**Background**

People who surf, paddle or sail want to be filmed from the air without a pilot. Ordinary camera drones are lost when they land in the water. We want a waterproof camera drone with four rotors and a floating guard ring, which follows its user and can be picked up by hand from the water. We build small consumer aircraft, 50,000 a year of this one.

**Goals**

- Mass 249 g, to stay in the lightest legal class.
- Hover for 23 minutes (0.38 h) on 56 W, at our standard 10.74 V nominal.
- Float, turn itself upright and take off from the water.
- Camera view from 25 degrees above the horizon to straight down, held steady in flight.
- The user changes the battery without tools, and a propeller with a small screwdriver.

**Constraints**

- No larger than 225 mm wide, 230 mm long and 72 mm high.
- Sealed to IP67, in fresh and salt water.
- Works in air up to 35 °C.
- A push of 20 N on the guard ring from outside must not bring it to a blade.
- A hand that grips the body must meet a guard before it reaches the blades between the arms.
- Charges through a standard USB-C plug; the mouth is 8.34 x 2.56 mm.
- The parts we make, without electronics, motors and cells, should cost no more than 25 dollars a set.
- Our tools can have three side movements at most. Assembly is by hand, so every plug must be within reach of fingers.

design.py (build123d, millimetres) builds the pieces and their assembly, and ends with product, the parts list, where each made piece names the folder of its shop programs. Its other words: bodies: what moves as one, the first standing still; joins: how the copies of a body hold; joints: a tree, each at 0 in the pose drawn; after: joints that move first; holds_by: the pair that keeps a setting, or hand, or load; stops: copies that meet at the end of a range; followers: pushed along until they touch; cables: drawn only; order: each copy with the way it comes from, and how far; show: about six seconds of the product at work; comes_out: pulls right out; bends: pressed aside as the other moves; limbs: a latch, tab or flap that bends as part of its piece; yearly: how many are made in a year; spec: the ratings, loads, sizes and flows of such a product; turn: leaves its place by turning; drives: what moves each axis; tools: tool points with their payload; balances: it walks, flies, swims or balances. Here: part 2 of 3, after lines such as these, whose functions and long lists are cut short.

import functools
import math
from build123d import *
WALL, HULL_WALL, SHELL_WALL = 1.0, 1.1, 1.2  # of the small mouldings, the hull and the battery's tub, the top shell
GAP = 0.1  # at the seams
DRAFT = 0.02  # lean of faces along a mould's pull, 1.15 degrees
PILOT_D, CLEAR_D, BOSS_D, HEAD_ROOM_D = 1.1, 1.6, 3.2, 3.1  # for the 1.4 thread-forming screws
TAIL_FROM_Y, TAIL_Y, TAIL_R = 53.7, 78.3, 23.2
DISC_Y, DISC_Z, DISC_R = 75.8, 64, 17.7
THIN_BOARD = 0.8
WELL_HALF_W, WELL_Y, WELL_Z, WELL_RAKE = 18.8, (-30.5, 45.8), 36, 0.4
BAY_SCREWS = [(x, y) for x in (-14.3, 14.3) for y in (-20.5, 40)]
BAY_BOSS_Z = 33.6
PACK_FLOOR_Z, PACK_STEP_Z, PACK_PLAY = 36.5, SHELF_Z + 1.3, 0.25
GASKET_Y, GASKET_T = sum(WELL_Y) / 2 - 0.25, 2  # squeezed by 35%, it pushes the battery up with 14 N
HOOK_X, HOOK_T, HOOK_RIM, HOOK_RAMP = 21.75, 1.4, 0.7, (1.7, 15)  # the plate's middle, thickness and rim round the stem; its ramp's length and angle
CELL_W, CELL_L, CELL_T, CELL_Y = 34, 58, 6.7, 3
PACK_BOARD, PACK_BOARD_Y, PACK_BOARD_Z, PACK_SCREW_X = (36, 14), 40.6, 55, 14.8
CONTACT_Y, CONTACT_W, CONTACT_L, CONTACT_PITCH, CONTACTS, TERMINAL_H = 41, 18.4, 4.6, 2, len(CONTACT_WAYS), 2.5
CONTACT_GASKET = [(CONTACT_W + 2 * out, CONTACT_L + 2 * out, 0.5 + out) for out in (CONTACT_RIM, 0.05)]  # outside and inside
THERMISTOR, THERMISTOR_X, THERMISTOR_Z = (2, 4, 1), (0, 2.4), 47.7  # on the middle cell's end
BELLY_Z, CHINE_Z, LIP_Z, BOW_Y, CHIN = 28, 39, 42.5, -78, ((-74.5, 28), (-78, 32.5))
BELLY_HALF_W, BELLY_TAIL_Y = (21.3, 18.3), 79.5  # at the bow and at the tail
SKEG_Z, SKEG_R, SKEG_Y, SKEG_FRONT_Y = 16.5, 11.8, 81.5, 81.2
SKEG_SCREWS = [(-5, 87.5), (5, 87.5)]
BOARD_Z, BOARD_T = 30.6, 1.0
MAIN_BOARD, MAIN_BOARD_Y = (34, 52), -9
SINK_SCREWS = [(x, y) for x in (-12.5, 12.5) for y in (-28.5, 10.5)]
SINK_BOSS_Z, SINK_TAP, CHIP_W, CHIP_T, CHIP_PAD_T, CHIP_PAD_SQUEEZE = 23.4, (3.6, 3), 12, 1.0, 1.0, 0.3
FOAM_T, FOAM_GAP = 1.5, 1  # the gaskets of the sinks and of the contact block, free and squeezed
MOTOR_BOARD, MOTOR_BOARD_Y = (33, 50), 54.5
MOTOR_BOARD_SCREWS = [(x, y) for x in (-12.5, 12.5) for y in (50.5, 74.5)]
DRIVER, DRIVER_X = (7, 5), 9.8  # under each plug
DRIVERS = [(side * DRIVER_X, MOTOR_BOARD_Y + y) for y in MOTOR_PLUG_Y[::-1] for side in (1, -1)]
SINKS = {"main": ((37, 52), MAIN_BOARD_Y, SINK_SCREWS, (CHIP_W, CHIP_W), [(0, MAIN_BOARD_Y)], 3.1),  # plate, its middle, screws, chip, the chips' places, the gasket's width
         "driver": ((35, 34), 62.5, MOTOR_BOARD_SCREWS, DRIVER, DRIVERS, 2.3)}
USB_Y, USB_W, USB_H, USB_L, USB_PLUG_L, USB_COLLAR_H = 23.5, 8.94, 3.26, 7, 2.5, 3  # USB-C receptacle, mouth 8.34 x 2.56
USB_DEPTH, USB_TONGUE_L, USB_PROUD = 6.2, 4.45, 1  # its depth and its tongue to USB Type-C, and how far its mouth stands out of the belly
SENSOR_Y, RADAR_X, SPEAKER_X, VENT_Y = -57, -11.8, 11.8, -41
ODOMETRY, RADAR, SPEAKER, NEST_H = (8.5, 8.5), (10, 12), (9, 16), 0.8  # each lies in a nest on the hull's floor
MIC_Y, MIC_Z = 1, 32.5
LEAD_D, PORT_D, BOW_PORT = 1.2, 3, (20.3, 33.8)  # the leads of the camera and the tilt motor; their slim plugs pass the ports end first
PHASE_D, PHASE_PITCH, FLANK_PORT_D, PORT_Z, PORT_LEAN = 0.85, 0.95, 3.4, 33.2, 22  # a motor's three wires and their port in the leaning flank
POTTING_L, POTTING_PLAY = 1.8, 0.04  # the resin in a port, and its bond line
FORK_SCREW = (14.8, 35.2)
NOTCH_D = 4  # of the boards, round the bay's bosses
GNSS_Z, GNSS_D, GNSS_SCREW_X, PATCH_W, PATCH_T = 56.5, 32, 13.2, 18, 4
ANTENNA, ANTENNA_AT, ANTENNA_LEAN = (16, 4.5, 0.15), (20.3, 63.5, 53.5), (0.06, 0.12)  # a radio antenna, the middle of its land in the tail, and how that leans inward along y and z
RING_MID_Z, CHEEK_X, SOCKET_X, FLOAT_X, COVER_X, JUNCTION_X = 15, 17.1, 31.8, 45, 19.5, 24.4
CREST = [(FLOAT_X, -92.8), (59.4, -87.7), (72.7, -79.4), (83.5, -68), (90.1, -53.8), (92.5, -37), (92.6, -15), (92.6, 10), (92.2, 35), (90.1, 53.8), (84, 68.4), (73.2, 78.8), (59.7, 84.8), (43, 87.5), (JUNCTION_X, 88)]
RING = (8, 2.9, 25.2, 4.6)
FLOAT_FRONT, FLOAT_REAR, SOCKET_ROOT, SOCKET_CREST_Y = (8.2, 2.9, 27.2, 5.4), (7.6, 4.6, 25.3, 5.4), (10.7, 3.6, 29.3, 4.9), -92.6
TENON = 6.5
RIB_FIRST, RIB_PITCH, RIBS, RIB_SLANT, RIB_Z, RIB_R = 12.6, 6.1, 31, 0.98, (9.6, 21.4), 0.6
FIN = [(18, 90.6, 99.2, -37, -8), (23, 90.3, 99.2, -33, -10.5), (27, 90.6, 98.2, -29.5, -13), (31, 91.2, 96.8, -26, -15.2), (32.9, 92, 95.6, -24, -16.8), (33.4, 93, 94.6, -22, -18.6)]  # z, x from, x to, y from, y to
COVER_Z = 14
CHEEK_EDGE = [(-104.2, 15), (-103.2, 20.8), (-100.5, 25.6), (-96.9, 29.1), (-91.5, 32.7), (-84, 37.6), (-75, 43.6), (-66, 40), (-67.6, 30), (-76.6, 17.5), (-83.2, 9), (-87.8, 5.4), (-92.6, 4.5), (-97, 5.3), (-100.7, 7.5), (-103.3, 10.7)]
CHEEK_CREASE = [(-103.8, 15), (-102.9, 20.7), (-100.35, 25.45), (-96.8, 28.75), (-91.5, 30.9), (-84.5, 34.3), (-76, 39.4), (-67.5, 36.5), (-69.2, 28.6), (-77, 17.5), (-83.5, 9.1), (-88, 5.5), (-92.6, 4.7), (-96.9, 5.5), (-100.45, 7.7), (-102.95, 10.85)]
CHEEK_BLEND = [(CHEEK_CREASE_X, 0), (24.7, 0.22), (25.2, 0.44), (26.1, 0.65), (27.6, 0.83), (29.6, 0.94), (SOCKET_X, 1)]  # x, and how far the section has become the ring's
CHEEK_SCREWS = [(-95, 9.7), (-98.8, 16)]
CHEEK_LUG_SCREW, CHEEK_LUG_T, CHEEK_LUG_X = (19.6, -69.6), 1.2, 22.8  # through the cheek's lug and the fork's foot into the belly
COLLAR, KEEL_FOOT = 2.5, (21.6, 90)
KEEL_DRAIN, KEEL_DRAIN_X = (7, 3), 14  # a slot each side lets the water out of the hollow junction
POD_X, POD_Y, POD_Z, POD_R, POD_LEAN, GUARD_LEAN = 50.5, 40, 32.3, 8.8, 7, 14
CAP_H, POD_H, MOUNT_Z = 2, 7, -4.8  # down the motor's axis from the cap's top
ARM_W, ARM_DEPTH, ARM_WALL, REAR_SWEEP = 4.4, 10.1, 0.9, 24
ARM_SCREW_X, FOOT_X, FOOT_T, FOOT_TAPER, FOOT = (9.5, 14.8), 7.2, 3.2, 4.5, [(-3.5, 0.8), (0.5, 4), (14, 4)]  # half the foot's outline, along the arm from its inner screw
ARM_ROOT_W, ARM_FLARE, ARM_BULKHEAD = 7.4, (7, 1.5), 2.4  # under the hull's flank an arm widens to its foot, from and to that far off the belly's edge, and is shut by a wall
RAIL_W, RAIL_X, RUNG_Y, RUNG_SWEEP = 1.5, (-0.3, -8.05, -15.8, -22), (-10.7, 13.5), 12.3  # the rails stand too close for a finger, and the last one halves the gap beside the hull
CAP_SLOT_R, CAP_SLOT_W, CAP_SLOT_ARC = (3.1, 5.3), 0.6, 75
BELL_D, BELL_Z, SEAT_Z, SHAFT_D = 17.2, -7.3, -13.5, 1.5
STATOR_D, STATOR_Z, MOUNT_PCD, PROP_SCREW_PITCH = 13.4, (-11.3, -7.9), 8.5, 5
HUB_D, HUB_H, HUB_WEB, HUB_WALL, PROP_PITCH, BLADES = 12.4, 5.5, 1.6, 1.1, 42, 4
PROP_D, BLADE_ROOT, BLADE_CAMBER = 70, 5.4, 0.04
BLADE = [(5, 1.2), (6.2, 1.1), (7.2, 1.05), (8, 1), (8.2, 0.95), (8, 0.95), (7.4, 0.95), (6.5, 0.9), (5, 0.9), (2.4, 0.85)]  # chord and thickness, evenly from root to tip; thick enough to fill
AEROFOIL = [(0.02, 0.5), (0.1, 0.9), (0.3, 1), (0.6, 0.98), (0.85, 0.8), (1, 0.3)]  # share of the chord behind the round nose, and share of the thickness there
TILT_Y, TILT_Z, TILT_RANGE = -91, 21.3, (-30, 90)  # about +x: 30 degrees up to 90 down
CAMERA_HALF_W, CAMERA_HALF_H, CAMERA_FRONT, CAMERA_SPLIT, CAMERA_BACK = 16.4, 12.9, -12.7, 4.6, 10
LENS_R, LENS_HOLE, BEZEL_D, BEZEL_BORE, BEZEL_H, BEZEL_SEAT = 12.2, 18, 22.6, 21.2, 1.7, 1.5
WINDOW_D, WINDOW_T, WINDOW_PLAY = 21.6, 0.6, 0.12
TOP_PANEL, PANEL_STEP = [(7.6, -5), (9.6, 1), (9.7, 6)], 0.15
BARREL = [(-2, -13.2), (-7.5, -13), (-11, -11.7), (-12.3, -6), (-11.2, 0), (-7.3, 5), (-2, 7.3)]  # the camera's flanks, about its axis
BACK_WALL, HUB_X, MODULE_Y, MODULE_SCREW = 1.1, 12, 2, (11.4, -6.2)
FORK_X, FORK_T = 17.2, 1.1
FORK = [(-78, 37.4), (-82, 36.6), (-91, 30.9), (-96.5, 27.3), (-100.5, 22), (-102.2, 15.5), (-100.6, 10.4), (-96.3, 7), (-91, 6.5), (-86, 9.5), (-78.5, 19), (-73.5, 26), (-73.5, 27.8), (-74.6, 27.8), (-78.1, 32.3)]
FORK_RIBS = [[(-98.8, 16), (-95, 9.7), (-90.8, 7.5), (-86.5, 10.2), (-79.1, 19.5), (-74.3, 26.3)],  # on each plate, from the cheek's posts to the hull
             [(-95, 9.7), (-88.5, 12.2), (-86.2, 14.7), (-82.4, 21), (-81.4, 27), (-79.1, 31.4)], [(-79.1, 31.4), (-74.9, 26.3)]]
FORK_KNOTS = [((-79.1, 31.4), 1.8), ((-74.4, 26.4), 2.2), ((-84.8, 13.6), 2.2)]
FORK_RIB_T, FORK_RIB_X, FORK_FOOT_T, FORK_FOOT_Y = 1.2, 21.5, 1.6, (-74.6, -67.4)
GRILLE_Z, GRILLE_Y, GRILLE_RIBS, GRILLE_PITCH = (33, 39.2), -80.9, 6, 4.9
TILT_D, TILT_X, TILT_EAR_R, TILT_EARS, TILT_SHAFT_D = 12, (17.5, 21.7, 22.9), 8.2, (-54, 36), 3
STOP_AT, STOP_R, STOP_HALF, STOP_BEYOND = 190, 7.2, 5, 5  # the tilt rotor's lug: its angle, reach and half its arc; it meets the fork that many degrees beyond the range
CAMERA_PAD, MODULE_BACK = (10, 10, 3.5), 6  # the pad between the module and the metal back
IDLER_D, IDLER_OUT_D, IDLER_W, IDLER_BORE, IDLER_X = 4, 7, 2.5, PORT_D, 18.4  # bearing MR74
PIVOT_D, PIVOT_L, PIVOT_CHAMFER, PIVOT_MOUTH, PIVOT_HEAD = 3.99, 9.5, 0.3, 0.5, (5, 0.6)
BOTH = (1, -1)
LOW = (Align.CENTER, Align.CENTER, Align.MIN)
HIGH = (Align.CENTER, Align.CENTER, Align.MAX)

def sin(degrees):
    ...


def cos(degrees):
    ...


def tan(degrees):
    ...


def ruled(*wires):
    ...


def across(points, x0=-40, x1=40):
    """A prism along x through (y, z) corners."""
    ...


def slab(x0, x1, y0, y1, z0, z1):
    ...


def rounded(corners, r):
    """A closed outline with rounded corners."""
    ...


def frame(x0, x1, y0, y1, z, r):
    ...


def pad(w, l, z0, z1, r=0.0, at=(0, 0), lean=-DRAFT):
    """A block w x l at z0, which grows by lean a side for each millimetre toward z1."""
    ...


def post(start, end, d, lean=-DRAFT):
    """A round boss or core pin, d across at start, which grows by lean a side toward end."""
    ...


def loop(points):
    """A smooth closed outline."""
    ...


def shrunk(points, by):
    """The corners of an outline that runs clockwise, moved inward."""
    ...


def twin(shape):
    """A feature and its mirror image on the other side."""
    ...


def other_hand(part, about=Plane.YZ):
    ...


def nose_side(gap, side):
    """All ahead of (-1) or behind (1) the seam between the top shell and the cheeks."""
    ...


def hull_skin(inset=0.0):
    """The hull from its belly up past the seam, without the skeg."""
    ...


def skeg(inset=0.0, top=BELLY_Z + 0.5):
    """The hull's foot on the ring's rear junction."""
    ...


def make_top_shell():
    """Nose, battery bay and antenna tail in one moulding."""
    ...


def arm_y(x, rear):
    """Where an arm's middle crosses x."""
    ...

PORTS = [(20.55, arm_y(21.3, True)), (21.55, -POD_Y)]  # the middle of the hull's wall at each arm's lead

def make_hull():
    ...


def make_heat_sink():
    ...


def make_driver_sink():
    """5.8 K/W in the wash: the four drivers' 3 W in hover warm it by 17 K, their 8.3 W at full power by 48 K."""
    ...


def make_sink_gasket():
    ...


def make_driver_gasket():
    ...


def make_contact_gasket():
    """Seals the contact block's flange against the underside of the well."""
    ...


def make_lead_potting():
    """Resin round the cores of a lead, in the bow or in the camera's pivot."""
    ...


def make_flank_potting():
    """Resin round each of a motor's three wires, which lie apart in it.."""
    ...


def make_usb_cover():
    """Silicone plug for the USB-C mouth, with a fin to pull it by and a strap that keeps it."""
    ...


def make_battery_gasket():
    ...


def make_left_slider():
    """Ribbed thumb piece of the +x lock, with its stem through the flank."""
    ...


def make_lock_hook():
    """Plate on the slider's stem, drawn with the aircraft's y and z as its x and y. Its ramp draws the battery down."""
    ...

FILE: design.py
# ---------------------------------------------------------------- ring

def ring_outline(outer, inner, top, bottom):
    """The ring's section as (outward, z): round outside, nearly flat inside."""
    points = []
    for k in range(16):
        c, s = cos(22.5 * k), sin(22.5 * k)
        full = 1 if c > -1e-9 else 0.8
        points.append(((outer if c > 0 else inner) * math.copysign(abs(c) ** full, c), RING_MID_Z + (top - RING_MID_Z if s > 0 else RING_MID_Z - bottom) * math.copysign(abs(s) ** full, s)))
    return points


def less(section, inset):
    outer, inner, top, bottom = section
    return outer - 1.05 * inset, inner - 1.2 * inset, top - 1.2 * inset, bottom + 1.1 * inset


def ring_end(x, crest_y, section, inset=0.0):
    """A section of the ring that stands square to x."""
    way = math.copysign(1, crest_y)
    return loop([(x, crest_y + way * r, z) for r, z in ring_outline(*less(section, inset))])


CREST_LINE = Edge.make_spline([Vector(x, y, 0) for x, y in CREST], [Vector(1, 0.27, 0), Vector(-1, 0, 0)])


def station(run):
    """Place, outward direction and section of the float, run millimetres from its front end."""
    length = CREST_LINE.length
    ease = lambda t: (t := max(0, min(1, t))) ** 2 * (3 - 2 * t)
    front, rear = ease((32 - run) / 40) / ease(32 / 40), ease((run - length + 24) / 18)
    way = CREST_LINE.tangent_at(run / length)
    square = max(0, 1 - run / 20)  # the end face stands square to x
    out = Vector(way.Y * (1 - square), -way.X, 0).normalized()
    return CREST_LINE.position_at(run / length), out, tuple(r + (f - r) * front + (b - r) * rear for r, f, b in zip(RING, FLOAT_FRONT, FLOAT_REAR))


def rib(top_run, top_z):
    """One slanted grip rib on the float's outside."""
    rings = []
    for share, sunk in ((0, 0.9), (0.07, 0.3), (0.25, 0.2), (0.5, 0.2), (0.75, 0.2), (0.93, 0.3), (1, 0.9)):
        z = top_z + (RIB_Z[0] - top_z) * share
        at, out, (outer, _, top, bottom) = station(top_run - RIB_SLANT * (RIB_Z[1] - z))
        rise = (z - RING_MID_Z) / (top - RING_MID_Z if z > RING_MID_Z else RING_MID_Z - bottom)
        rings.append(Wire.make_circle(RIB_R, Plane(at + out * (outer * math.sqrt(1 - rise ** 2) - sunk) + Vector(0, 0, z), x_dir=-out, z_dir=(0, 0, 1))))
    return Solid.make_loft(rings)


def fin_level(z, x0, x1, y0, y1):
    full = lambda v: math.copysign(abs(v) ** 0.6, v)
    return loop([((x0 + x1) / 2 + (x1 - x0) / 2 * full(cos(a)), (y0 + y1) / 2 + (y1 - y0) / 2 * full(sin(a)), z) for a in range(15, 375, 30)])


def socket_pocket(play):
    """The room for the float's front tenon."""
    return ruled(ring_end(FLOAT_X - TENON + play, CREST[0][1], FLOAT_FRONT, 1.05 + play), ring_end(FLOAT_X + 0.5, CREST[0][1], FLOAT_FRONT, 0.9 + play))


def junction_pocket(x, play):
    """The room for the float's rear tenon from x outward."""
    return ruled(*(ring_end(at, CREST[-1][1], FLOAT_REAR, 0.9 + play + 0.03 * (JUNCTION_X - at)) for at in (x, JUNCTION_X + 0.5)))


@functools.cache
def make_left_float():
    """The +x half of the foam ring."""
    steps, length = 36, CREST_LINE.length
    sections = []
    for k in range(steps + 1):
        at, out, section = station(length * k / steps)
        sections.append(loop([at + out * r + Vector(0, 0, z) for r, z in ring_outline(*section)]))
    with BuildPart() as foam:
        add(Solid.make_loft(sections))
        add(Solid.make_loft([fin_level(*row) for row in FIN]))
        runs = [RIB_FIRST + k * RIB_PITCH for k in range(RIBS)]
        add([rib(run, RING_MID_Z + 1 if 80 < run < 106 else RIB_Z[1]) for run in runs])  # shorter under the fin
        add([socket_pocket(0.03), junction_pocket(JUNCTION_X - TENON, 0.03)])
    return foam.part


def make_right_float():
    return other_hand(make_left_float())


def collar(inset, x0, x1):
    """The cheek's spigot for the socket."""
    mix = lambda x: tuple(a + (b - a) * (x - SOCKET_X) / (FLOAT_X - SOCKET_X) for a, b in zip(SOCKET_ROOT, FLOAT_FRONT))
    return ruled(*(ring_end(x, SOCKET_CREST_Y, mix(x), inset) for x in (x0, x1)))


@functools.cache
def make_left_socket():
    """Joins the +x cheek to its float."""
    with BuildPart() as socket:
        add(ruled(ring_end(SOCKET_X + 0.03, SOCKET_CREST_Y, SOCKET_ROOT), ring_end(FLOAT_X, CREST[0][1], FLOAT_FRONT)))
        add(collar(WALL, SOCKET_X - 0.5, FLOAT_X - TENON - WALL), mode=Mode.SUBTRACT)
        add(socket_pocket(0), mode=Mode.SUBTRACT)
    return socket.part


def make_right_socket():
    return other_hand(make_left_socket())


@functools.cache
def cheek_skin(inset=0.0):
    """From the camera's gap out to the ring, and back past the seam with the nose."""
    root = [(SOCKET_CREST_Y - r, z) for r, z in ring_outline(*SOCKET_ROOT)]
    section = lambda x, points: loop([(x, y, z) for y, z in shrunk(points, inset)])
    blend = [section(x - 0.9 * inset, [(a + (c - a) * t, b + (d - b) * t) for (a, b), (c, d) in zip(CHEEK_CREASE, root)]) for x, t in CHEEK_BLEND]
    with BuildPart() as body:
        add(ruled(section(CHEEK_X - 0.3 * inset, CHEEK_EDGE), blend[0]))
        add(Solid.make_loft(blend))
    return body.part


FOOT_Z = BELLY_Z - FORK_FOOT_T
LUG_Z = FOOT_Z - CHEEK_LUG_T


def lug_hole(low=LUG_Z - 1):
    return post((*CHEEK_LUG_SCREW, FOOT_Z + 0.5), (*CHEEK_LUG_SCREW, low), CLEAR_D, 0)


@functools.cache
def make_left_cheek():
    """Cover over the +x camera pivot; it carries the ring's front end, and is screwed to the fork's posts and under the hull."""
    with BuildPart() as cheek:
        add(cheek_skin())
        add(ruled(*(rounded([(x, -88.4 + g, 7.4), (x, -86.5 + g, g), (x, -84.2 - g, g), (x, -82.2 - g, 11)], 0.8) for x, g in ((CHEEK_X, 0), (CHEEK_X + 2.6, 0.15)))))  # foot
        add(collar(WALL + 0.04, SOCKET_X - 0.5, SOCKET_X + COLLAR))
        add(pocket_in_collar(), mode=Mode.SUBTRACT)
        add(cheek_skin(WALL), mode=Mode.SUBTRACT)
        add(nose_side(GAP, 1), mode=Mode.SUBTRACT)
        add([post((SOCKET_X - 2, y, z), (SOCKET_X + 1, y, z), CLEAR_D, 0) for y, z in CHEEK_SCREWS], mode=Mode.SUBTRACT)
        add(ruled(*(Wire.make_polygon([(x, y, z) for y, z in ((-72.1, LUG_Z + g), (FORK_FOOT_Y[1] - g, LUG_Z + g), (FORK_FOOT_Y[1] - g, FOOT_Z), (-71.3, FOOT_Z))]) for x, g in ((CHEEK_X, 0), (CHEEK_LUG_X, 0.07)))))  # lug
        add(slab(CHEEK_X - 1, CHEEK_LUG_X, *FORK_FOOT_Y, FOOT_Z, BELLY_Z + 1), mode=Mode.SUBTRACT)  # for the fork's foot
        add(lug_hole(), mode=Mode.SUBTRACT)
    return cheek.part


def make_right_cheek():
    return other_hand(make_left_cheek())


def pocket_in_collar():
    mix = tuple(a + (b - a) * COLLAR / (FLOAT_X - SOCKET_X) for a, b in zip(SOCKET_ROOT, FLOAT_FRONT))
    return ruled(ring_end(SOCKET_X + 0.1, SOCKET_CREST_Y, mix, 2), ring_end(SOCKET_X + COLLAR + 0.5, SOCKET_CREST_Y, mix, 1.92))


def junction_tube(inset, half):
    return Solid.extrude(Face(ring_end(-half, CREST[-1][1], FLOAT_REAR, inset)), (2 * half, 0, 0))


def keel_wells():
    return [post((x, y, SKEG_Z - 1.3), (x, y, 2), HEAD_ROOM_D, 0.012) for x, y in SKEG_SCREWS]

def make_junction_keel():
    """Lower part of the ring's rear junction, with a collar for each float."""
    with BuildPart() as keel:
        add(junction_tube(0, JUNCTION_X))
        add(pad(2 * COVER_X, 30, COVER_Z, 30, 0, (0, CREST[-1][1]), 0.01), mode=Mode.SUBTRACT)
        add(twin(pad(2.6, 3.4, 8, 0, 1, KEEL_FOOT, -0.04)))  # feet
        add(junction_tube(WALL, COVER_X), mode=Mode.SUBTRACT)
        add(twin(junction_pocket(COVER_X - 0.5, 0)), mode=Mode.SUBTRACT)
        add([post((x, y, SKEG_Z), (x, y, 2), HEAD_ROOM_D + 1.8, 0.012) & (junction_tube(0.4, COVER_X) + slab(-10, 10, 80, 95, 12, 20)) for x, y in SKEG_SCREWS])
        add(keel_wells(), mode=Mode.SUBTRACT)
        add([post((x, y, SKEG_Z - 2), (x, y, SKEG_Z + 1), CLEAR_D, 0) for x, y in SKEG_SCREWS], mode=Mode.SUBTRACT)
        with BuildSketch():  # drains
            with Locations(*((side * KEEL_DRAIN_X, CREST[-1][1]) for side in BOTH)):
                SlotOverall(*KEEL_DRAIN)
        extrude(amount=COVER_Z, mode=Mode.SUBTRACT)
    return keel.part


def make_junction_cover():
    """Upper part of the rear junction; the hull's skeg sits in it."""
    with BuildPart() as cover:
        add(junction_tube(0, COVER_X))
        add(pad(2 * COVER_X - GAP, 30, COVER_Z, 30, 0, (0, CREST[-1][1]), -0.01), mode=Mode.INTERSECT)
        add(junction_tube(WALL, JUNCTION_X), mode=Mode.SUBTRACT)
        add(skeg(-0.04), mode=Mode.SUBTRACT)
    return cover.part


# ---------------------------------------------------------------- arms, guards, motors, propellers

def pod_place(side, rear):
    """The middle of a motor cap's top, with z up the motor's axis and x to the left."""
    return Location((side * POD_X, POD_Y if rear else -POD_Y, POD_Z), (0, side * POD_LEAN, 0))


def guard_place(side):
    return Location((side * POD_X, 0, POD_Z), (0, side * GUARD_LEAN, 0))


def beam(rear, start, half_top, z_low, lean=0.045, top=5):
    """A tapering bar from the pod toward the hull, start millimetres from the motor's axis."""
    level = lambda z: frame(-48, -start - 0.02 * (top - z), -(w := half_top + lean * min(z + 1, top)), w, z, 0)
    return ruled(level(z_low), level(top)).rotate(Axis.Z, REAR_SWEEP if rear else 0)


def belly_edge(rear):
    """The x at which an arm leaves the belly."""
    return BELLY_HALF_W[0] + (BELLY_HALF_W[1] - BELLY_HALF_W[0]) * (arm_y(20, rear) - BOW_Y) / (TAIL_FROM_Y - BOW_Y) - 0.2


def root_flare(rear, lean=0.03, top=5):
    """The beam's wide end at the hull."""
    edge = (POD_X - belly_edge(rear)) / cos(REAR_SWEEP if rear else 0)
    half = [(ARM_FLARE[0] - edge, ARM_W / 2 - 0.4), (ARM_FLARE[1] - edge, ARM_ROOT_W / 2), (-48, ARM_ROOT_W / 2)]
    level = lambda z: Wire.make_polygon([(x, side * (w + lean * (z + POD_H)), z) for side in BOTH for x, w in half[::side]])
    return ruled(level(-ARM_DEPTH - FOOT_T), level(top)).rotate(Axis.Z, REAR_SWEEP if rear else 0)


def above_seam(drop=0.0):
    """All above the plane on which the guard sits, in the pod's frame."""
    return Rot(0, GUARD_LEAN - POD_LEAN, 0) * slab(-80, 40, -60, 60, -CAP_H - drop, 30)


def mount_holes(rear):
    """The motor's three screws; its leads leave between two of them, along the arm."""
    turn = REAR_SWEEP if rear else 0
    return [(MOUNT_PCD / 2 * cos(a + turn), MOUNT_PCD / 2 * sin(a + turn)) for a in (0, 120, 240)]


def arm_channel(rear):
    """Shallow from the pod to the hull for the wires, and deeper between the pod and the root's wall."""
    beyond = lambda x: pod_place(1, rear).inverse() * Pos(belly_edge(rear) + x, 0, BELLY_Z) * Rot(0, POD_LEAN - 1, 0) * slab(0, 80, -60, 60, -30, 30)
    return [beam(rear, 6.2, ARM_W / 2 - ARM_WALL, -POD_H + ARM_WALL - 0.2) & beyond(-0.7), beam(rear, POD_R + 1.4, ARM_W / 2 - ARM_WALL + 0.02, -ARM_DEPTH + ARM_WALL) & beyond(ARM_BULKHEAD)]


def arm_screw_holes(rear, d=CLEAR_D):
    """They widen upward, so that their pins draw along the motor's axis."""
    return [pod_place(1, rear).inverse() * post((x, arm_y(x, rear), BELLY_Z - FOOT_T - 0.05), (x, arm_y(x, rear), BELLY_Z + 1), d, tan(POD_LEAN + 1)) for x in ARM_SCREW_X]


@functools.cache
def left_arm(rear):
    """The +x arm, in its pod's frame: a cup for the motor, a channel for its leads, a foot under the hull."""
    to_pod, edge = pod_place(1, rear).inverse(), belly_edge(rear)
    with BuildPart() as foot:
        with BuildSketch(Plane(Pos(ARM_SCREW_X[0], arm_y(ARM_SCREW_X[0], rear), BELLY_Z + 0.5) * Rot(0, 0, REAR_SWEEP if rear else 0))):
            Polygon(*((u, -v) for u, v in FOOT), *FOOT[::-1], align=None)
        extrude(amount=-FOOT_T - 0.5, taper=FOOT_TAPER)
        with BuildSketch(Plane.XZ):  # its end follows the hull's flank
            Polygon((edge - 1.5, BELLY_Z - 4), (edge + 9, BELLY_Z - 4), (edge + 9, BELLY_Z + 4), (edge + 1.5, BELLY_Z + 4), align=None)
        extrude(amount=60, both=True, mode=Mode.SUBTRACT)
        add(slab(0, FOOT_X, -60, 60, 0, 60), mode=Mode.SUBTRACT)
    with BuildPart() as arm:
        add(post((0, 0, -POD_H), (0, 0, 1), 2 * POD_R - 0.2, DRAFT))
        add([beam(rear, 5, ARM_W / 2 - 0.04, 0.05 - POD_H), beam(rear, POD_R + 0.5, ARM_W / 2, -ARM_DEPTH - FOOT_T), root_flare(rear)])
        add(slab(-80, 0, -60, 60, -30, -ARM_DEPTH) & to_pod * slab(-10, 80, -60, 60, 0, BELLY_Z - FOOT_T), mode=Mode.SUBTRACT)  # leaves a keel that runs level into the screwed foot
        add(to_pod * slab(-10, edge - 2.2, -60, 60, 0, 60), mode=Mode.SUBTRACT)
        add(to_pod * foot.part)
        add(arm_channel(rear), mode=Mode.SUBTRACT)
        add([above_seam(), to_pod * hull_skin()], mode=Mode.SUBTRACT)
        add(post((0, 0, MOUNT_Z + WALL), (0, 0, 2), 2 * (POD_R - WALL) - 0.1, DRAFT), mode=Mode.SUBTRACT)
        add(post((0, 0, MOUNT_Z), (0, 0, -POD_H - 1), 2 * (POD_R - WALL) - 0.2, DRAFT), mode=Mode.SUBTRACT)
        with BuildSketch(Plane.XY.offset(MOUNT_Z - 1)):
            Circle(2.1)  # clears the shaft's clip and lets rinsing water through
            with Locations(*mount_holes(rear)):
                Circle(0.78)
        extrude(amount=3, mode=Mode.SUBTRACT)
        add(arm_screw_holes(rear), mode=Mode.SUBTRACT)
    return arm.part


def make_front_left_arm():
    return left_arm(False)


def make_front_right_arm():
    return other_hand(left_arm(False))


def make_rear_left_arm():
    return left_arm(True)


def make_rear_right_arm():
    return other_hand(left_arm(True))


@functools.cache
def make_left_guard():
    """Two motor caps, the lids of both arms' channels and the finger ladder between them, for the +x side."""
    caps = [(-0.15, -POD_Y), (-0.15, POD_Y)]
    lid = lambda rear: Pos(*caps[rear]) * Rot(0, 0, REAR_SWEEP if rear else 0)
    with BuildPart() as guard:
        with BuildSketch(Plane.XY.offset(-CAP_H)) as ladder:
            for x, y1 in zip(RAIL_X, (POD_Y - 5, *(POD_Y + rail * tan(REAR_SWEEP) for rail in RAIL_X[1:]))):
                with Locations((x, (y1 - POD_Y) / 2)):
                    Rectangle(RAIL_W, y1 + POD_Y)
            for y in RUNG_Y:
                Polygon(*((x, y - drop + w) for x, drop, w in ((RAIL_X[0], 0, -0.85), (RAIL_X[0], 0, 0.85), (RAIL_X[-1], RUNG_SWEEP, 0.85), (RAIL_X[-1], RUNG_SWEEP, -0.85))), align=None)
            fillet(ladder.vertices().filter_by(lambda v: abs(v.Y) < 25), 0.8)
        extrude(amount=CAP_H - 0.35)
        for rear in (False, True):
            with BuildSketch(Plane(lid(rear)) * Pos(-5, 0, -CAP_H) * Rot(90, -90, 0)) as strip:
                Rectangle(ARM_W, CAP_H - 0.3, align=(Align.CENTER, Align.MIN))
                fillet(strip.vertices().group_by(Axis.Y)[-1], 0.8)
            extrude(amount=32)
        add(guard_place(1).inverse() * hull_skin(), mode=Mode.SUBTRACT)
        for x, y in caps:
            with BuildSketch(Plane.XZ.offset(-y)):
                with Locations((x, 0)):
                    Polygon((0, 0), (0, -CAP_H), (POD_R, -CAP_H), (POD_R - 0.03, -0.3), (POD_R - 0.35, 0), align=None)
            revolve(axis=Axis((x, y, 0), (0, 0, 1)))
            add(post((x - 0.1, y, -CAP_H + 0.2), (x - 0.1, y, -CAP_H - 0.6), 2 * (POD_R - WALL) - 0.45, -0.1))  # locates the cap in its pod
            add(post((x - 0.1, y, -0.95), (x - 0.1, y, -CAP_H - 1), 2 * (POD_R - 2 * WALL) - 0.4, DRAFT), mode=Mode.SUBTRACT)
            with BuildSketch():
                with Locations((x, y)):
                    for r in CAP_SLOT_R[::-1]:
                        Circle(r + 0.75)
                        Circle(r - 0.55, mode=Mode.SUBTRACT)
            extrude(amount=-0.12, mode=Mode.SUBTRACT)
            with BuildSketch():  # rinsing slots
                for r, turn in zip(CAP_SLOT_R, (0, 60)):
                    for a in range(turn, 360, 120):
                        SlotArc(Edge.make_circle(r, Plane((x, y, 0)), a, a + CAP_SLOT_ARC), CAP_SLOT_W)
            extrude(amount=-2, mode=Mode.SUBTRACT)
    return guard.part


def make_right_guard():
    return other_hand(make_left_guard())


def blade_plane(r):
    """Across a blade at radius r, with x along its chord."""
    angle = min(math.degrees(math.atan(PROP_PITCH / (2 * math.pi * r))), 34)
    return Plane((r, 0, -HUB_H / 2), x_dir=(0, cos(angle), sin(angle)), z_dir=(1, 0, 0))


def blade():
    """A cambered aerofoil with a round nose toward +y, which tapers to a trailing edge of 0.3."""
    def section(r, chord, thick):
        at = lambda share, lift: blade_plane(r).from_local_coords(((0.5 - share) * chord, 4 * BLADE_CAMBER * chord * share * (1 - share) + lift * thick / 2, 0))
        upper, lower = ([at(share, side * full) for share, full in AEROFOIL] for side in BOTH)
        along = [-math.sqrt(share) for share, _ in AEROFOIL[::-1]] + [0] + [math.sqrt(share) for share, _ in AEROFOIL]
        return Wire([Edge.make_spline([*upper[::-1], at(0, 0), *lower], parameters=along), Edge.make_line(lower[-1], upper[-1])])
    return Solid.make_loft([section(BLADE_ROOT + (PROP_D / 2 - 0.02 - BLADE_ROOT) * k / (len(BLADE) - 1), *row) for k, row in enumerate(BLADE)])


@functools.cache
def make_propeller_ccw():
    """Turns anticlockwise seen from above; z = 0 lies on the motor's bell."""
    with BuildPart() as propeller:
        add(post((0, 0, -HUB_H), (0, 0, 0), HUB_D + 0.1, -0.012))
        add([blade().rotate(Axis.Z, 360 / BLADES * k) for k in range(BLADES)])
        add(post((0, 0, -HUB_WEB), (0, 0, -HUB_H - 1), HUB_D - 2 * HUB_WALL, 0.012), mode=Mode.SUBTRACT)
        with BuildSketch():
            Circle(SHAFT_D / 2 + 0.02)
            with GridLocations(PROP_SCREW_PITCH, 0, 2, 1):
                Circle(0.78)
        extrude(amount=-HUB_H, mode=Mode.SUBTRACT)
    return propeller.part


def make_propeller_cw():
    return other_hand(make_propeller_ccw(), Plane.XZ)


# ---------------------------------------------------------------- camera, about its tilt axis

def camera_round(y, half_w, half_h, square):
    """A section of the camera's snout: round at the lens, with flats and bevels further back."""
    reach = lambda c, s: 1 + (1 / max(c, s, 0.64 * (c + s)) - 1) * square
    return loop([(half_w * (r := reach(abs(cos(a)), abs(sin(a)))) * cos(a), y, half_h * r * sin(a)) for a in range(-90, 270, 10)])


def snout_front(inset):
    """The front wall is thicker by the bezel's seat."""
    return CAMERA_FRONT + (WALL + BEZEL_SEAT) * inset


def camera_flanks(inset, end):
    """The barrel that fills the gap between the cheeks."""
    side = shrunk([(end, BARREL[0][1]), *BARREL, (end, BARREL[-1][1])], inset)[1:-1]
    with BuildPart() as barrel:
        with BuildSketch(Plane.YZ):
            with BuildLine():
                Spline(*side, tangents=[(-1, 0.03), (1, 0.2)])
                Polyline(side[-1], (end, side[-1][1] + DRAFT * (end - side[-1][0])), (end, side[0][1] - DRAFT * (end - side[0][0])), side[0])
            make_face()
        extrude(amount=20, both=True)
        with BuildSketch(Plane.XY.offset(-20)):
            Polygon(*((s * (CAMERA_HALF_W - inset + 0.012 * (y - CAMERA_SPLIT)), y) for s, y in ((-1, -20), (1, -20), (1, 20), (-1, 20))), align=None)
        extrude(amount=40, mode=Mode.INTERSECT)
        add(slab(-20, 20, -20, snout_front(inset), -20, 20), mode=Mode.SUBTRACT)
    return barrel.part


def snout(inset, end):
    rows = [(snout_front(inset), LENS_R, LENS_R, 0), (-1.2, CAMERA_HALF_W - 0.9, CAMERA_HALF_H - 0.12, 1), (end, CAMERA_HALF_W - 0.75, CAMERA_HALF_H, 1)]
    return ruled(*(camera_round(y, w - inset, h - inset, square) for y, w, h, square in rows))


def camera_skin(inset=0.0, end=CAMERA_SPLIT):
    """Snout and flanks, from the lens back to the split."""
    with BuildPart() as body:
        add(snout(inset, end))
        add(camera_flanks(inset, end))
    return body.part


def tilt_shaft(x0, x1, play=0.0):
    """The tilt motor's shaft, with its flat."""
    return post((x0, 0, 0), (x1, 0, 0), TILT_SHAFT_D + 2 * play, 0) & slab(0, 40, -5, 5, -5, TILT_SHAFT_D / 2 - 0.4 + play)


def pivot_holes():
    return [tilt_shaft(HUB_X + WALL, 25, 0.03), post((-HUB_X + 1, 0, 0), (-25, 0, 0), IDLER_D + 0.05, 0)]


def make_camera_shell():
    with BuildPart() as shell:
        add(camera_skin())
        panel = Face(Wire.make_polygon([*((x, y, 8) for x, y in TOP_PANEL), *((-x, y, 8) for x, y in TOP_PANEL[::-1])]))
        add(Solid.extrude(panel, (0, 0, 7)) & snout(-PANEL_STEP, CAMERA_SPLIT))  # the top panel's seam is a step
        add(camera_skin(WALL, CAMERA_SPLIT + 1), mode=Mode.SUBTRACT)
        hub = Rot(-90, 0, 0) * pad(2 * (CAMERA_HALF_W - HUB_X), 6.2, 3.1, -12, 1.2, (CAMERA_HALF_W, 0), 0.012)
        add([side & camera_skin(0.5) for side in twin(hub)])  # hubs for the pivots
        add([side & camera_skin(0.5) for side in twin(post((MODULE_SCREW[0], MODULE_Y, MODULE_SCREW[1]), (MODULE_SCREW[0], -12, MODULE_SCREW[1]), BOSS_D - 0.2, 0.012))])
        add(twin(post((MODULE_SCREW[0], MODULE_Y + 1, MODULE_SCREW[1]), (MODULE_SCREW[0], MODULE_Y - 4, MODULE_SCREW[1]), PILOT_D, 0)), mode=Mode.SUBTRACT)
        add(pivot_holes(), mode=Mode.SUBTRACT)
        with BuildSketch(Plane.XZ.offset(-CAMERA_FRONT)):
            Circle(BEZEL_D / 2 + 0.03)
        extrude(amount=-BEZEL_SEAT, mode=Mode.SUBTRACT)
        with BuildSketch(Plane.XZ.offset(-CAMERA_FRONT)):
            Circle(LENS_HOLE / 2)
        extrude(amount=-3, mode=Mode.SUBTRACT)
    return shell.part


def make_camera_back():
    """Die-cast: it takes the module's 1.2 W out, which leaves the sensor 18 K warm in flight and 40 K at rest."""
    lip = lambda y, inset: camera_round(y, CAMERA_HALF_W - 0.75 - inset, CAMERA_HALF_H - inset, 1)
    dome = lambda y0, inset: ruled(lip(y0, 0.35 + inset), lip(CAMERA_SPLIT + 2.6 - 0.5 * inset, 0.55 + inset), camera_round(CAMERA_BACK - inset, 12.4 - 0.6 * inset, 9 - 0.6 * inset, 1))
    with BuildPart() as back:
        extrude(camera_skin().faces().sort_by(Axis.Y)[-1], amount=BACK_WALL)
        add(dome(CAMERA_SPLIT + 0.5, 0))
        add(dome(CAMERA_SPLIT - 0.5, BACK_WALL), mode=Mode.SUBTRACT)
        add(twin(post((13.7, CAMERA_SPLIT + 0.3, -10), (13.7, CAMERA_SPLIT - 1.5, -10), 3.1, -0.03)))  # locate it in the shell's corners
    return back.part


def make_bezel():
    """Along z from its seat; its lip holds the window down."""
    with BuildPart() as bezel:
        Cylinder(BEZEL_D / 2, BEZEL_H, align=LOW)
        Cylinder(BEZEL_BORE / 2, BEZEL_H, align=LOW, mode=Mode.SUBTRACT)
        Cylinder((WINDOW_D + WINDOW_PLAY) / 2, WINDOW_T, align=LOW, mode=Mode.SUBTRACT)
    return bezel.part


def make_idler_pivot():
    """Hollow, for the camera's cable, which leaves by a countersunk and tumbled mouth."""
    with BuildPart() as pivot:
        Cylinder(PIVOT_HEAD[0] / 2, PIVOT_HEAD[1], align=LOW)
        Cylinder(PIVOT_D / 2, PIVOT_L, align=HIGH)
        chamfer(pivot.edges().sort_by(Axis.Z)[0], PIVOT_CHAMFER)
        Cylinder(IDLER_BORE / 2, 20, mode=Mode.SUBTRACT)
        chamfer(pivot.faces().sort_by(Axis.Z)[-1].inner_wires()[0].edges(), PIVOT_MOUTH)
    return pivot.part


TILT_SCREWS = [(TILT_Y + TILT_EAR_R * cos(a), TILT_Z + TILT_EAR_R * sin(a)) for a in TILT_EARS]


def fork_gap():
    """The room between the fork's plates, which opens a little toward the nose."""
    half = lambda y: FORK_X - 0.011 * (y - TILT_Y)
    return Solid.extrude(Face(Wire.make_polygon([(side * half(y), y, -20) for side, y in ((-1, -130), (1, -130), (1, -50), (-1, -50))])), (0, 0, 80))


def fork_rib(corners):
    """On the outside of the +x plate."""
    sides = lambda half: [Vector(0, a[1] - b[1], b[0] - a[0]).normalized() * half for a, b in zip(corners[:1] + corners[:-1], corners[1:] + corners[-1:])]
    outline = lambda x, half: Wire.make_polygon([Vector(x, y, z) + off * side for side in BOTH for (y, z), off in list(zip(corners, sides(half)))[::side]])
    return ruled(outline(FORK_X + 0.5, FORK_RIB_T / 2 + 0.05), outline(FORK_RIB_X, FORK_RIB_T / 2))


def stop_sector(x0, x1, r, start, end):
    """A sector about the tilt axis, between two angles from +y toward +z."""
    with BuildPart() as sector:
        with BuildSketch(Plane.YZ.offset(x0)):
            with BuildLine():
                arc = CenterArc((0, 0), r, start, end - start)
                Polyline(arc @ 1, (0, 0), arc @ 0)
            make_face()
        extrude(amount=x1 - x0)
    return sector.part


def make_camera_fork():
    """The ribbed bar behind the camera, and the two plates in which the camera turns."""
    z0, z1 = GRILLE_Z
    face = FORK_X + FORK_T
    with BuildPart() as fork:
        with BuildSketch(Plane.XY.offset(z0)):
            with BuildLine():
                Polyline((face, GRILLE_Y + 0.9), (face, BOW_Y - 0.06), (-face, BOW_Y - 0.06), (-face, GRILLE_Y + 0.9))
                ThreePointArc((-face, GRILLE_Y + 0.9), (0, GRILLE_Y), (face, GRILLE_Y + 0.9))
            make_face()
        extrude(amount=z1 - z0)
        add(across([(BOW_Y - 1, z0), (GRILLE_Y - 1, z0 + 3), (GRILLE_Y - 1, z0)], -12.7, 12.7), mode=Mode.SUBTRACT)
        add(across([(BOW_Y - 1.1, z1 + 0.1), (GRILLE_Y - 0.2, z1 - 2.6), (GRILLE_Y - 1, z1 - 2.6), (GRILLE_Y - 1, z1 + 0.1)]), mode=Mode.SUBTRACT)
        add([slab(x - GRILLE_PITCH / 2 + 0.45, x + GRILLE_PITCH / 2 - 0.45, BOW_Y - 1, GRILLE_Y - 1, z1 - 2.7, z1 + 1) for x in ((k - (GRILLE_RIBS - 2) / 2) * GRILLE_PITCH for k in range(GRILLE_RIBS - 1))], mode=Mode.SUBTRACT)
        add(twin(across(FORK, FORK_X - 1, face) - fork_gap()))
        add([side for corners in FORK_RIBS for side in twin(fork_rib(corners))])
        add([side for (y, z), d in FORK_KNOTS for side in twin(post((FORK_RIB_X, y, z), (face - 0.5, y, z), d, 0.012))])  # where the ribs meet
        add(twin(ruled(*(Wire.make_polygon([(x, y, z) for y, z in ((FORK_FOOT_Y[0], FOOT_Z), (FORK_FOOT_Y[1] - g, FOOT_Z), (FORK_FOOT_Y[1] - g, BELLY_Z), (FORK_FOOT_Y[0], BELLY_Z))]) for x, g in ((FORK_X - 1, 0), (FORK_RIB_X + 0.6, 0.1)))) - fork_gap()))  # feet under the belly
        add(foot_slots(), mode=Mode.SUBTRACT)
        add([side for y, z in CHEEK_SCREWS for side in twin(post((SOCKET_X - 0.9, y, z), (face - 0.3, y, z), BOSS_D - 0.3, 0.012))])
        add([post((TILT_X[1], y, z), (face - 0.3, y, z), BOSS_D - 0.2, DRAFT) for y, z in TILT_SCREWS])
        add(post((-IDLER_X - IDLER_W, TILT_Y, TILT_Z), (-face + 0.3, TILT_Y, TILT_Z), IDLER_OUT_D + 2.2, DRAFT))  # bearing seat
        add(fork_side_holes(), mode=Mode.SUBTRACT)
        add(twin(post((FORK_SCREW[0], BOW_Y + 1, FORK_SCREW[1]), (FORK_SCREW[0], BOW_Y - 6, FORK_SCREW[1]), CLEAR_D, 0)), mode=Mode.SUBTRACT)
        add(twin(post((FORK_SCREW[0], BOW_Y - 1.4, FORK_SCREW[1]), (FORK_SCREW[0], BOW_Y - 6, FORK_SCREW[1]), HEAD_ROOM_D - 0.2, 0)), mode=Mode.SUBTRACT)
    return fork.part


def foot_slots():
    """Open toward the tail, for the screws of the cheeks' lugs."""
    x, y = CHEEK_LUG_SCREW
    return twin(pad(CLEAR_D, 10, FOOT_Z - 0.1, BELLY_Z + 0.1, CLEAR_D / 2 - 0.05, (x, y + 5 - CLEAR_D / 2), 0))


def fork_side_holes():
    axis = lambda x0, x1, d: post((x0, TILT_Y, TILT_Z), (x1, TILT_Y, TILT_Z), d, 0)
    pilots = [side for y, z in CHEEK_SCREWS for side in twin(post((SOCKET_X, y, z), (SOCKET_X - 5.7, y, z), PILOT_D, 0))]
    pilots += [post((TILT_X[1] + 1, y, z), (TILT_X[1] - 3.6, y, z), PILOT_D, 0) for y, z in TILT_SCREWS]
    stop = stop_sector(16, FORK_X + FORK_T + 0.5, STOP_R + 0.3, STOP_AT + TILT_RANGE[0] - STOP_BEYOND - STOP_HALF, STOP_AT + TILT_RANGE[1] + STOP_BEYOND + STOP_HALF)
    return [*pilots, Pos(0, TILT_Y, TILT_Z) * stop, axis(16, 24, TILT_D + 0.8), axis(-16, -24, IDLER_OUT_D - 1), axis(-IDLER_X, -25, IDLER_OUT_D + 0.04)]


# ---------------------------------------------------------------- boards

def bare_board(outline, thickness, holes, hole_d, notches):
    with BuildPart() as board:
        with BuildSketch():
            RectangleRounded(*outline)
            for spot in holes:
                with Locations(spot):
                    Circle(hole_d / 2, mode=Mode.SUBTRACT)
            for x, y in notches:
                SlotCenterPoint((1.5 * x, y), (x, y), NOTCH_D, mode=Mode.SUBTRACT)
        extrude(amount=thickness)
    return board.part


BOARDS = {  # outline, thickness, screw holes, their diameter, notches
    "main": ((*MAIN_BOARD, 2), BOARD_T, [(x, y - MAIN_BOARD_Y) for x, y in SINK_SCREWS], 1.8, [(x, y - MAIN_BOARD_Y) for x, y in BAY_SCREWS if y < 0]),
    "motor": ((*MOTOR_BOARD, 2), BOARD_T, [(x, y - MOTOR_BOARD_Y) for x, y in MOTOR_BOARD_SCREWS], 1.8, [(x, y - MOTOR_BOARD_Y) for x, y in BAY_SCREWS if y > 0]),
    "battery": ((*PACK_BOARD, 1), THIN_BOARD, [(side * PACK_SCREW_X, 0) for side in BOTH], CLEAR_D, []),
    "gnss": ((GNSS_D, GNSS_D - 4, 10), THIN_BOARD, [(side * GNSS_SCREW_X, 0) for side in BOTH], CLEAR_D, []),
}


def make_main_board():
    return bare_board(*BOARDS["main"])


def make_motor_board():
    return bare_board(*BOARDS["motor"])


def make_battery_board():
    return bare_board(*BOARDS["battery"])


def make_gnss_board():
    return bare_board(*BOARDS["gnss"])



def make_tapping_screw(length):
    """Thread-forming pan head screw, 1.4."""
    with BuildPart() as screw:
        with BuildSketch(Plane.XZ):
            Polygon((0, 1.16), (0, -length), (0.15, -length), (0.7, 1.12 - length), (0.7, 0), (1.35, 0), (1.35, 0.67), (0.95, 1.16), align=None)
        revolve(axis=Axis.Z)
        with BuildSketch(Plane.XY.offset(1.16)):
            Rectangle(1.4, 0.35)
            Rectangle(0.35, 1.4)
        extrude(amount=-0.55, mode=Mode.SUBTRACT)
    return screw.part


def make_machine_screw(d, length, head_d, head_h):
    with BuildPart() as screw:
        Cylinder(head_d / 2, head_h, align=LOW)
        chamfer(screw.edges().sort_by(Axis.Z)[-1], 0.25)
        Cylinder(d / 2, length, align=HIGH)
        chamfer(screw.edges().sort_by(Axis.Z)[0], 0.18)
        with BuildSketch(Plane.XY.offset(head_h)):
            RegularPolygon(0.45 * d, 6)
        extrude(amount=-0.6 * head_h, mode=Mode.SUBTRACT)
    return screw.part


def make_ring(outer, inner, height):
    with BuildPart() as ring:
        Cylinder(outer / 2, height, align=LOW)
        Cylinder(inner / 2, height, align=LOW, mode=Mode.SUBTRACT)
    return ring.part


def make_disc(d, height):
    with BuildPart() as disc:
        Cylinder(d / 2, height, align=LOW)
    return disc.part


def make_block(w, l, height, r=0.3):
    with BuildPart() as block:
        with BuildSketch():
            RectangleRounded(w, l, r)
        extrude(amount=height)
    return block.part


MOTOR_BEARING, MOTOR_BEARING_Z = (4, SHAFT_D, 2), (MOUNT_Z - 2.4, STATOR_Z[0] - 0.1)


def make_motor_base():
    """Three lobes with M1.4 holes, and the bearing tube; in the pod's frame, as the other parts of the motor."""
    with BuildPart() as base:
        with BuildSketch(Plane.XY.offset(MOUNT_Z)):
            Circle(3.2)
            for k, spot in enumerate(mount_holes(False)):
                SlotCenterPoint((spot[0] / 2, spot[1] / 2), spot, 3.2)
            with Locations(*mount_holes(False)):
                Circle(0.7, mode=Mode.SUBTRACT)
        extrude(amount=-1.8)
        with Locations((0, 0, MOUNT_Z)):
            Cylinder(2.6, MOUNT_Z - STATOR_Z[0] + 0.1, align=HIGH)
            Cylinder(MOTOR_BEARING[0] / 2, 10, align=HIGH, mode=Mode.SUBTRACT)
    return base.part


def make_motor_stator():
    """Nine teeth with their coated windings."""
    low, high = STATOR_Z
    with BuildPart() as stator:
        with BuildSketch(Plane.XY.offset(low)):
            Circle(STATOR_D / 2)
            Circle(STATOR_D / 2 - 0.6, mode=Mode.SUBTRACT)
            with PolarLocations(STATOR_D / 2, 9, 20):
                Rectangle(2, 0.9, mode=Mode.SUBTRACT)
            Circle(3.3)
            Circle(2.6, mode=Mode.SUBTRACT)
        extrude(amount=high - low)
        with BuildSketch(Plane.XY.offset(low - 0.6)):
            with PolarLocations(4.65, 9):
                RectangleRounded(3.1, 2.15, 0.4)
        extrude(amount=high - low + 1.3)
    return stator.part


def make_motor_bell():
    """Steel ring with twelve magnets, spoked underside and shaft with its clip."""
    with BuildPart() as bell:
        with BuildSketch(Plane.XY.offset(SEAT_Z)):
            Circle(BELL_D / 2)
            with PolarLocations(6, 6, 30):
                RectangleRounded(1.6, 3.2, 0.6, mode=Mode.SUBTRACT)
        extrude(amount=1.1)
        chamfer(bell.edges().group_by(Axis.Z)[0].sort_by(SortBy.LENGTH)[-1], 0.4)
        with BuildSketch(Plane.XY.offset(SEAT_Z + 1)):
            Circle(BELL_D / 2)
            Circle(BELL_D / 2 - 0.7, mode=Mode.SUBTRACT)
        extrude(amount=BELL_Z - SEAT_Z - 1)
        with BuildSketch(Plane.XY.offset(STATOR_Z[0] - 0.2)):
            with PolarLocations(STATOR_D / 2 + 0.75, 12):
                Rectangle(1.1, 3)
        extrude(amount=STATOR_Z[1] - STATOR_Z[0] + 0.4)
        with Locations((0, 0, SEAT_Z)):
            Cylinder(3.7, 1.45, align=LOW)
            Cylinder(1.1, MOTOR_BEARING_Z[1] - SEAT_Z - 0.03, align=LOW)
            with GridLocations(PROP_SCREW_PITCH, 0, 2, 1):
                Cylinder(0.7, 1.5, align=LOW, mode=Mode.SUBTRACT)
        with Locations((0, 0, SEAT_Z - 2.2)):
            Cylinder(SHAFT_D / 2 - 0.005, MOUNT_Z - SEAT_Z + 2.5, align=LOW)
        with Locations((0, 0, MOTOR_BEARING_Z[0] + MOTOR_BEARING[2] + 0.03)):
            Cylinder(1.4, 0.3, align=LOW)
    return bell.part


def make_tilt_stator():
    """Base with two ears, wound stator and Hall sensors; about the tilt axis."""
    x0, x1, x2 = TILT_X
    with BuildPart() as stator:
        with BuildSketch(Plane.YZ.offset(x1)):
            Circle(TILT_D / 2)
            for a in TILT_EARS:
                SlotCenterPoint((TILT_EAR_R / 2 * cos(a), TILT_EAR_R / 2 * sin(a)), (TILT_EAR_R * cos(a), TILT_EAR_R * sin(a)), 3)
                with Locations((TILT_EAR_R * cos(a), TILT_EAR_R * sin(a))):
                    Circle(CLEAR_D / 2, mode=Mode.SUBTRACT)
        extrude(amount=x2 - x1)
        add(post((x1, 0, 0), (x0 + 1, 0, 0), TILT_D - 2.8, 0))
        add(post((x0, 0, 0), (x2 - 0.3, 0, 0), TILT_SHAFT_D + 0.04, 0), mode=Mode.SUBTRACT)
    return stator.part


def make_tilt_rotor():
    x0, x1, x2 = TILT_X
    with BuildPart() as rotor:
        add(post((x0, 0, 0), (x1 - 0.3, 0, 0), TILT_D, 0))
        add(stop_sector(x0, FORK_X + FORK_T + 0.3, STOP_R, STOP_AT - STOP_HALF, STOP_AT + STOP_HALF))
        add(post((x0 + 0.8, 0, 0), (x1, 0, 0), TILT_D - 2.4, 0), mode=Mode.SUBTRACT)
        add(post((CAMERA_HALF_W, 0, 0), (x2 - 0.35, 0, 0), TILT_SHAFT_D, 0))
        add(post((CAMERA_HALF_W, 0, 0), (x0, 0, 0), 5, 0))
        add(tilt_shaft(HUB_X + WALL + 0.3, CAMERA_HALF_W + 0.1))
    return rotor.part


def make_camera_module():
    """Lens, 1/1.28 inch sensor and inertial sensor on a board with two ears; about the tilt axis."""
    front = CAMERA_FRONT + BEZEL_SEAT
    with BuildPart() as module:
        with BuildSketch(Plane.XY):
            with BuildLine():
                Polyline((3, front + 1.1), (3.8, front + 0.7), (4.2, front + 0.9), (6.6, front + 0.2), (7, front + 0.2), (7, front + 1), (8.7, front + 1), (8.7, front + 1.8), (6.6, front + 2.4), (6.6, -2), (0, -2), (0, front + 0.4))
                RadiusArc((0, front + 0.4), (3, front + 1.1), -7)
            make_face()
        revolve(axis=Axis.Y)
        with BuildSketch(Plane.XZ.offset(2.5)):
            RectangleRounded(17, 17, 2)
        extrude(amount=-2.5 - MODULE_BACK)
        with BuildSketch(Plane.XZ.offset(-MODULE_Y)):
            with Locations((0, MODULE_SCREW[1])):
                SlotCenterToCenter(2 * MODULE_SCREW[0], 3.6)
                with GridLocations(2 * MODULE_SCREW[0], 0, 2, 1):
                    Circle(CLEAR_D / 2, mode=Mode.SUBTRACT)
        extrude(amount=-0.8)
    return module.part


def make_contacts():
    """Sprung blades, as the battery presses them down, in a potted block with a sealing flange, which stands on the motor board."""
    height = WELL_Z - BOARD_Z - BOARD_T
    flange = height - SHELL_WALL - FOAM_GAP
    with BuildPart() as contacts:
        add(pad(CONTACT_W, CONTACT_L, 0, height, 0.5, lean=0))
        chamfer(contacts.edges().group_by(Axis.Z)[-1], 0.4)
        add(pad(*CONTACT_GASKET[0][:2], flange - 1, flange, 2, lean=0))
        with Locations((0, 0, height)):
            with GridLocations(CONTACT_PITCH, 0, CONTACTS, 1):
                Box(1.4, 1.6, PACK_FLOOR_Z - WELL_Z, align=LOW)
    return contacts.part

def make_usb_socket():
    """USB-C receptacle, sealed at its back, mouth down; its flange stops on the hull's collar."""
    with BuildPart() as socket:
        with BuildSketch():
            RectangleRounded(USB_W, USB_H, 1.5)
        extrude(amount=USB_L)
        with BuildSketch(Plane.XY.offset(USB_PROUD + HULL_WALL + USB_COLLAR_H)):
            RectangleRounded(USB_W + 1.8, USB_H + 1.8, 2.2)
        extrude(amount=0.5)
        with BuildSketch():
            SlotOverall(8.34, 2.56)
        extrude(amount=USB_DEPTH, mode=Mode.SUBTRACT)
        with Locations((0, 0, USB_DEPTH)):
            Box(6.69, 0.7, USB_TONGUE_L, align=HIGH)
    return socket.part


def make_odometry_camera():
    """Its lens with a cover glass stands in the belly's hole."""
    with BuildPart() as camera:
        Box(*ODOMETRY, 3.6, align=LOW)
        Cylinder(2.45, HULL_WALL, align=HIGH)
    return camera.part


def make_radar():
    """Its radome fills the belly's window."""
    with BuildPart() as radar:
        Box(*RADAR, 2, align=LOW)
        with BuildSketch():
            RectangleRounded(6.9, 6.9, 1)
        extrude(amount=-HULL_WALL)
    return radar.part


# ---------------------------------------------------------------- places

PODS = {"front left": (1, False), "front right": (-1, False), "rear left": (1, True), "rear right": (-1, True)}  # the aircraft's left is +x
BLADE_TURN = {"front left": 5, "front right": 50, "rear left": 40, "rear right": 10}
CAMERA = Pos(0, TILT_Y, TILT_Z)
LENS = CAMERA * Pos(0, CAMERA_FRONT + BEZEL_SEAT, 0) * Rot(90, 0, 0)
FLOOR_Z = BELLY_Z + HULL_WALL
DOWN, FRONT = Rot(180, 0, 0), Rot(90, 0, 0)  # screws with their heads down, or toward the nose


def sideways(side):
    """Turns a part's z toward that side."""
    return Rot(0, 90 * side, 0)


def motor_place(name):
    side, rear = PODS[name]
    sweep = REAR_SWEEP if rear else 0
    return pod_place(side, rear) * Rot(0, 0, sweep if side > 0 else 180 - sweep)


def rotor_place(name):
    return pod_place(*PODS[name]) * Rot(0, 0, BLADE_TURN[name])


def propeller_place(name):
    return rotor_place(name) * Pos(0, 0, SEAT_Z)


def hook_place(side):
    return Pos(side * HOOK_X, 0, 0) * Location(Plane.YZ)


def antenna_place(side):
    """High on the inside of the tail's flank, which stays above the water when the aircraft floats."""
    (x, y, z), (taper, lean) = ANTENNA_AT, ANTENNA_LEAN
    return Location(Plane((side * x, y, z), x_dir=(side * taper, -1, 0), z_dir=(-side, -taper, -lean)))


def port_place(side, y):
    """On the inside of the hull's flank, with z inward along a lead's port."""
    point, _ = hull_skin(HULL_WALL).find_intersection_points(Axis((0, y, PORT_Z), (1, 0, 0)))[0]
    return Location(Plane((side * abs(point.X), y, PORT_Z), x_dir=(0, -side, 0), z_dir=(-side, 0, 0)))


def mic_place():
    """On the inside of the hull's -x flank, over the microphone's hole."""
    point, normal = min(hull_skin(HULL_WALL).find_intersection_points(Axis((0, MIC_Y, MIC_Z), (-1, 0, 0))), key=lambda hit: hit[0].X)
    return Location(Plane(point, z_dir=-normal))


if __name__ == "__main__":
    hook, propeller_cw, propeller_ccw = make_lock_hook(), make_propeller_cw(), make_propeller_ccw()
    base, stator, bell, bearing = make_motor_base(), make_motor_stator(), make_motor_bell(), make_ring(*MOTOR_BEARING)
    short_screw, long_screw, arm_screw, potting, flank_potting = make_tapping_screw(4), make_tapping_screw(5), make_tapping_screw(6), make_lead_potting(), make_flank_potting()
    driver, driver_pad, thermistor = make_block(*DRIVER, CHIP_T), make_block(DRIVER[0] - 0.5, DRIVER[1] - 0.5, CHIP_PAD_T), make_block(*THERMISTOR)
    motor_screw, propeller_screw, sink_screw = make_machine_screw(1.4, 2.5, 2.4, 0.8), make_machine_screw(1.4, 3, 2.4, 0.8), make_machine_screw(1.6, 6, 3, 1.3)
    cell, antenna, membrane = make_block(CELL_W, CELL_L, CELL_T, 1.5), make_block(*ANTENNA), make_disc(4.5, 0.15)
    assembly = Compound(children=[
        make_hull(),  # Hull-1
        make_top_shell(),  # Top shell-1
        make_heat_sink(),  # Heat sink-1
        Pos(0, MAIN_BOARD_Y, BELLY_Z - (FOAM_GAP + FOAM_T) / 2) * make_sink_gasket(),  # Sink gasket-1
        Pos(0, MAIN_BOARD_Y, BOARD_Z - CHIP_T - CHIP_PAD_T) * make_block(CHIP_W - 0.5, CHIP_W - 0.5, CHIP_PAD_T),  # Thermal pad-1
        Pos(0, MAIN_BOARD_Y, BOARD_Z - CHIP_T) * make_block(CHIP_W, CHIP_W, CHIP_T),  # Processor-1
        Pos(0, MAIN_BOARD_Y, BOARD_Z) * make_main_board(),  # Main board-1
        *[Pos(x, y, BOARD_Z + BOARD_T) * sink_screw for x, y in SINK_SCREWS + MOTOR_BOARD_SCREWS],  # Sink screw
        make_driver_sink(),  # Driver sink-1
        Pos(0, SINKS["driver"][1], BELLY_Z - (FOAM_GAP + FOAM_T) / 2) * make_driver_gasket(),  # Driver gasket-1
        *[Pos(x, y, BOARD_Z - CHIP_T - CHIP_PAD_T) * driver_pad for x, y in DRIVERS],  # Driver pad
        *[Pos(x, y, BOARD_Z - CHIP_T) * driver for x, y in DRIVERS],  # Motor driver
        Pos(0, MOTOR_BOARD_Y, BOARD_Z) * make_motor_board(),  # Motor board-1
        Pos(0, CONTACT_Y, BOARD_Z + BOARD_T) * make_contacts(),  # Battery contacts-1
        Pos(0, CONTACT_Y, WELL_Z - SHELL_WALL - FOAM_GAP) * make_contact_gasket(),  # Contact gasket-1
        Pos(0, USB_Y, BELLY_Z - USB_PROUD) * make_usb_socket(),  # USB socket-1
        Pos(0, USB_Y, BELLY_Z) * make_usb_cover(),  # USB cover-1
        Pos(0, SENSOR_Y, FLOOR_Z) * make_odometry_camera(),  # Odometry camera-1
        Pos(RADAR_X, SENSOR_Y, FLOOR_Z) * make_radar(),  # Radar-1
        Pos(SPEAKER_X, SENSOR_Y, FLOOR_Z) * make_block(*SPEAKER, 3, 1),  # Speaker-1
        Pos(0, VENT_Y, FLOOR_Z) * membrane,  # Vent membrane-1
        mic_place() * membrane,  # Vent membrane-2
        *[port_place(side, y) * flank_potting for _, y in PORTS for side in BOTH],  # Flank potting
        *[Pos(side * BOW_PORT[0], BOW_Y + POTTING_L + 0.1, BOW_PORT[1]) * Rot(-90, 0, 0) * potting for side in BOTH],  # Lead potting
        Pos(0, DISC_Y, GNSS_Z) * make_gnss_board(),  # GNSS board-1
        Pos(0, DISC_Y, GNSS_Z + THIN_BOARD) * make_block(PATCH_W, PATCH_W, PATCH_T, 2),  # Patch antenna-1
        *[Pos(side * GNSS_SCREW_X, DISC_Y, GNSS_Z) * DOWN * short_screw for side in BOTH],  # Short screw
        *[antenna_place(side) * antenna for side in BOTH],  # Radio antenna
        *[Pos(x, y, BAY_BOSS_Z + WALL) * short_screw for x, y in BAY_SCREWS],  # Bay screw
        Pos(0, GASKET_Y, PACK_STEP_Z - GASKET_T) * make_battery_gasket(),  # Battery gasket-1
        make_left_slider(),  # Left slider-1
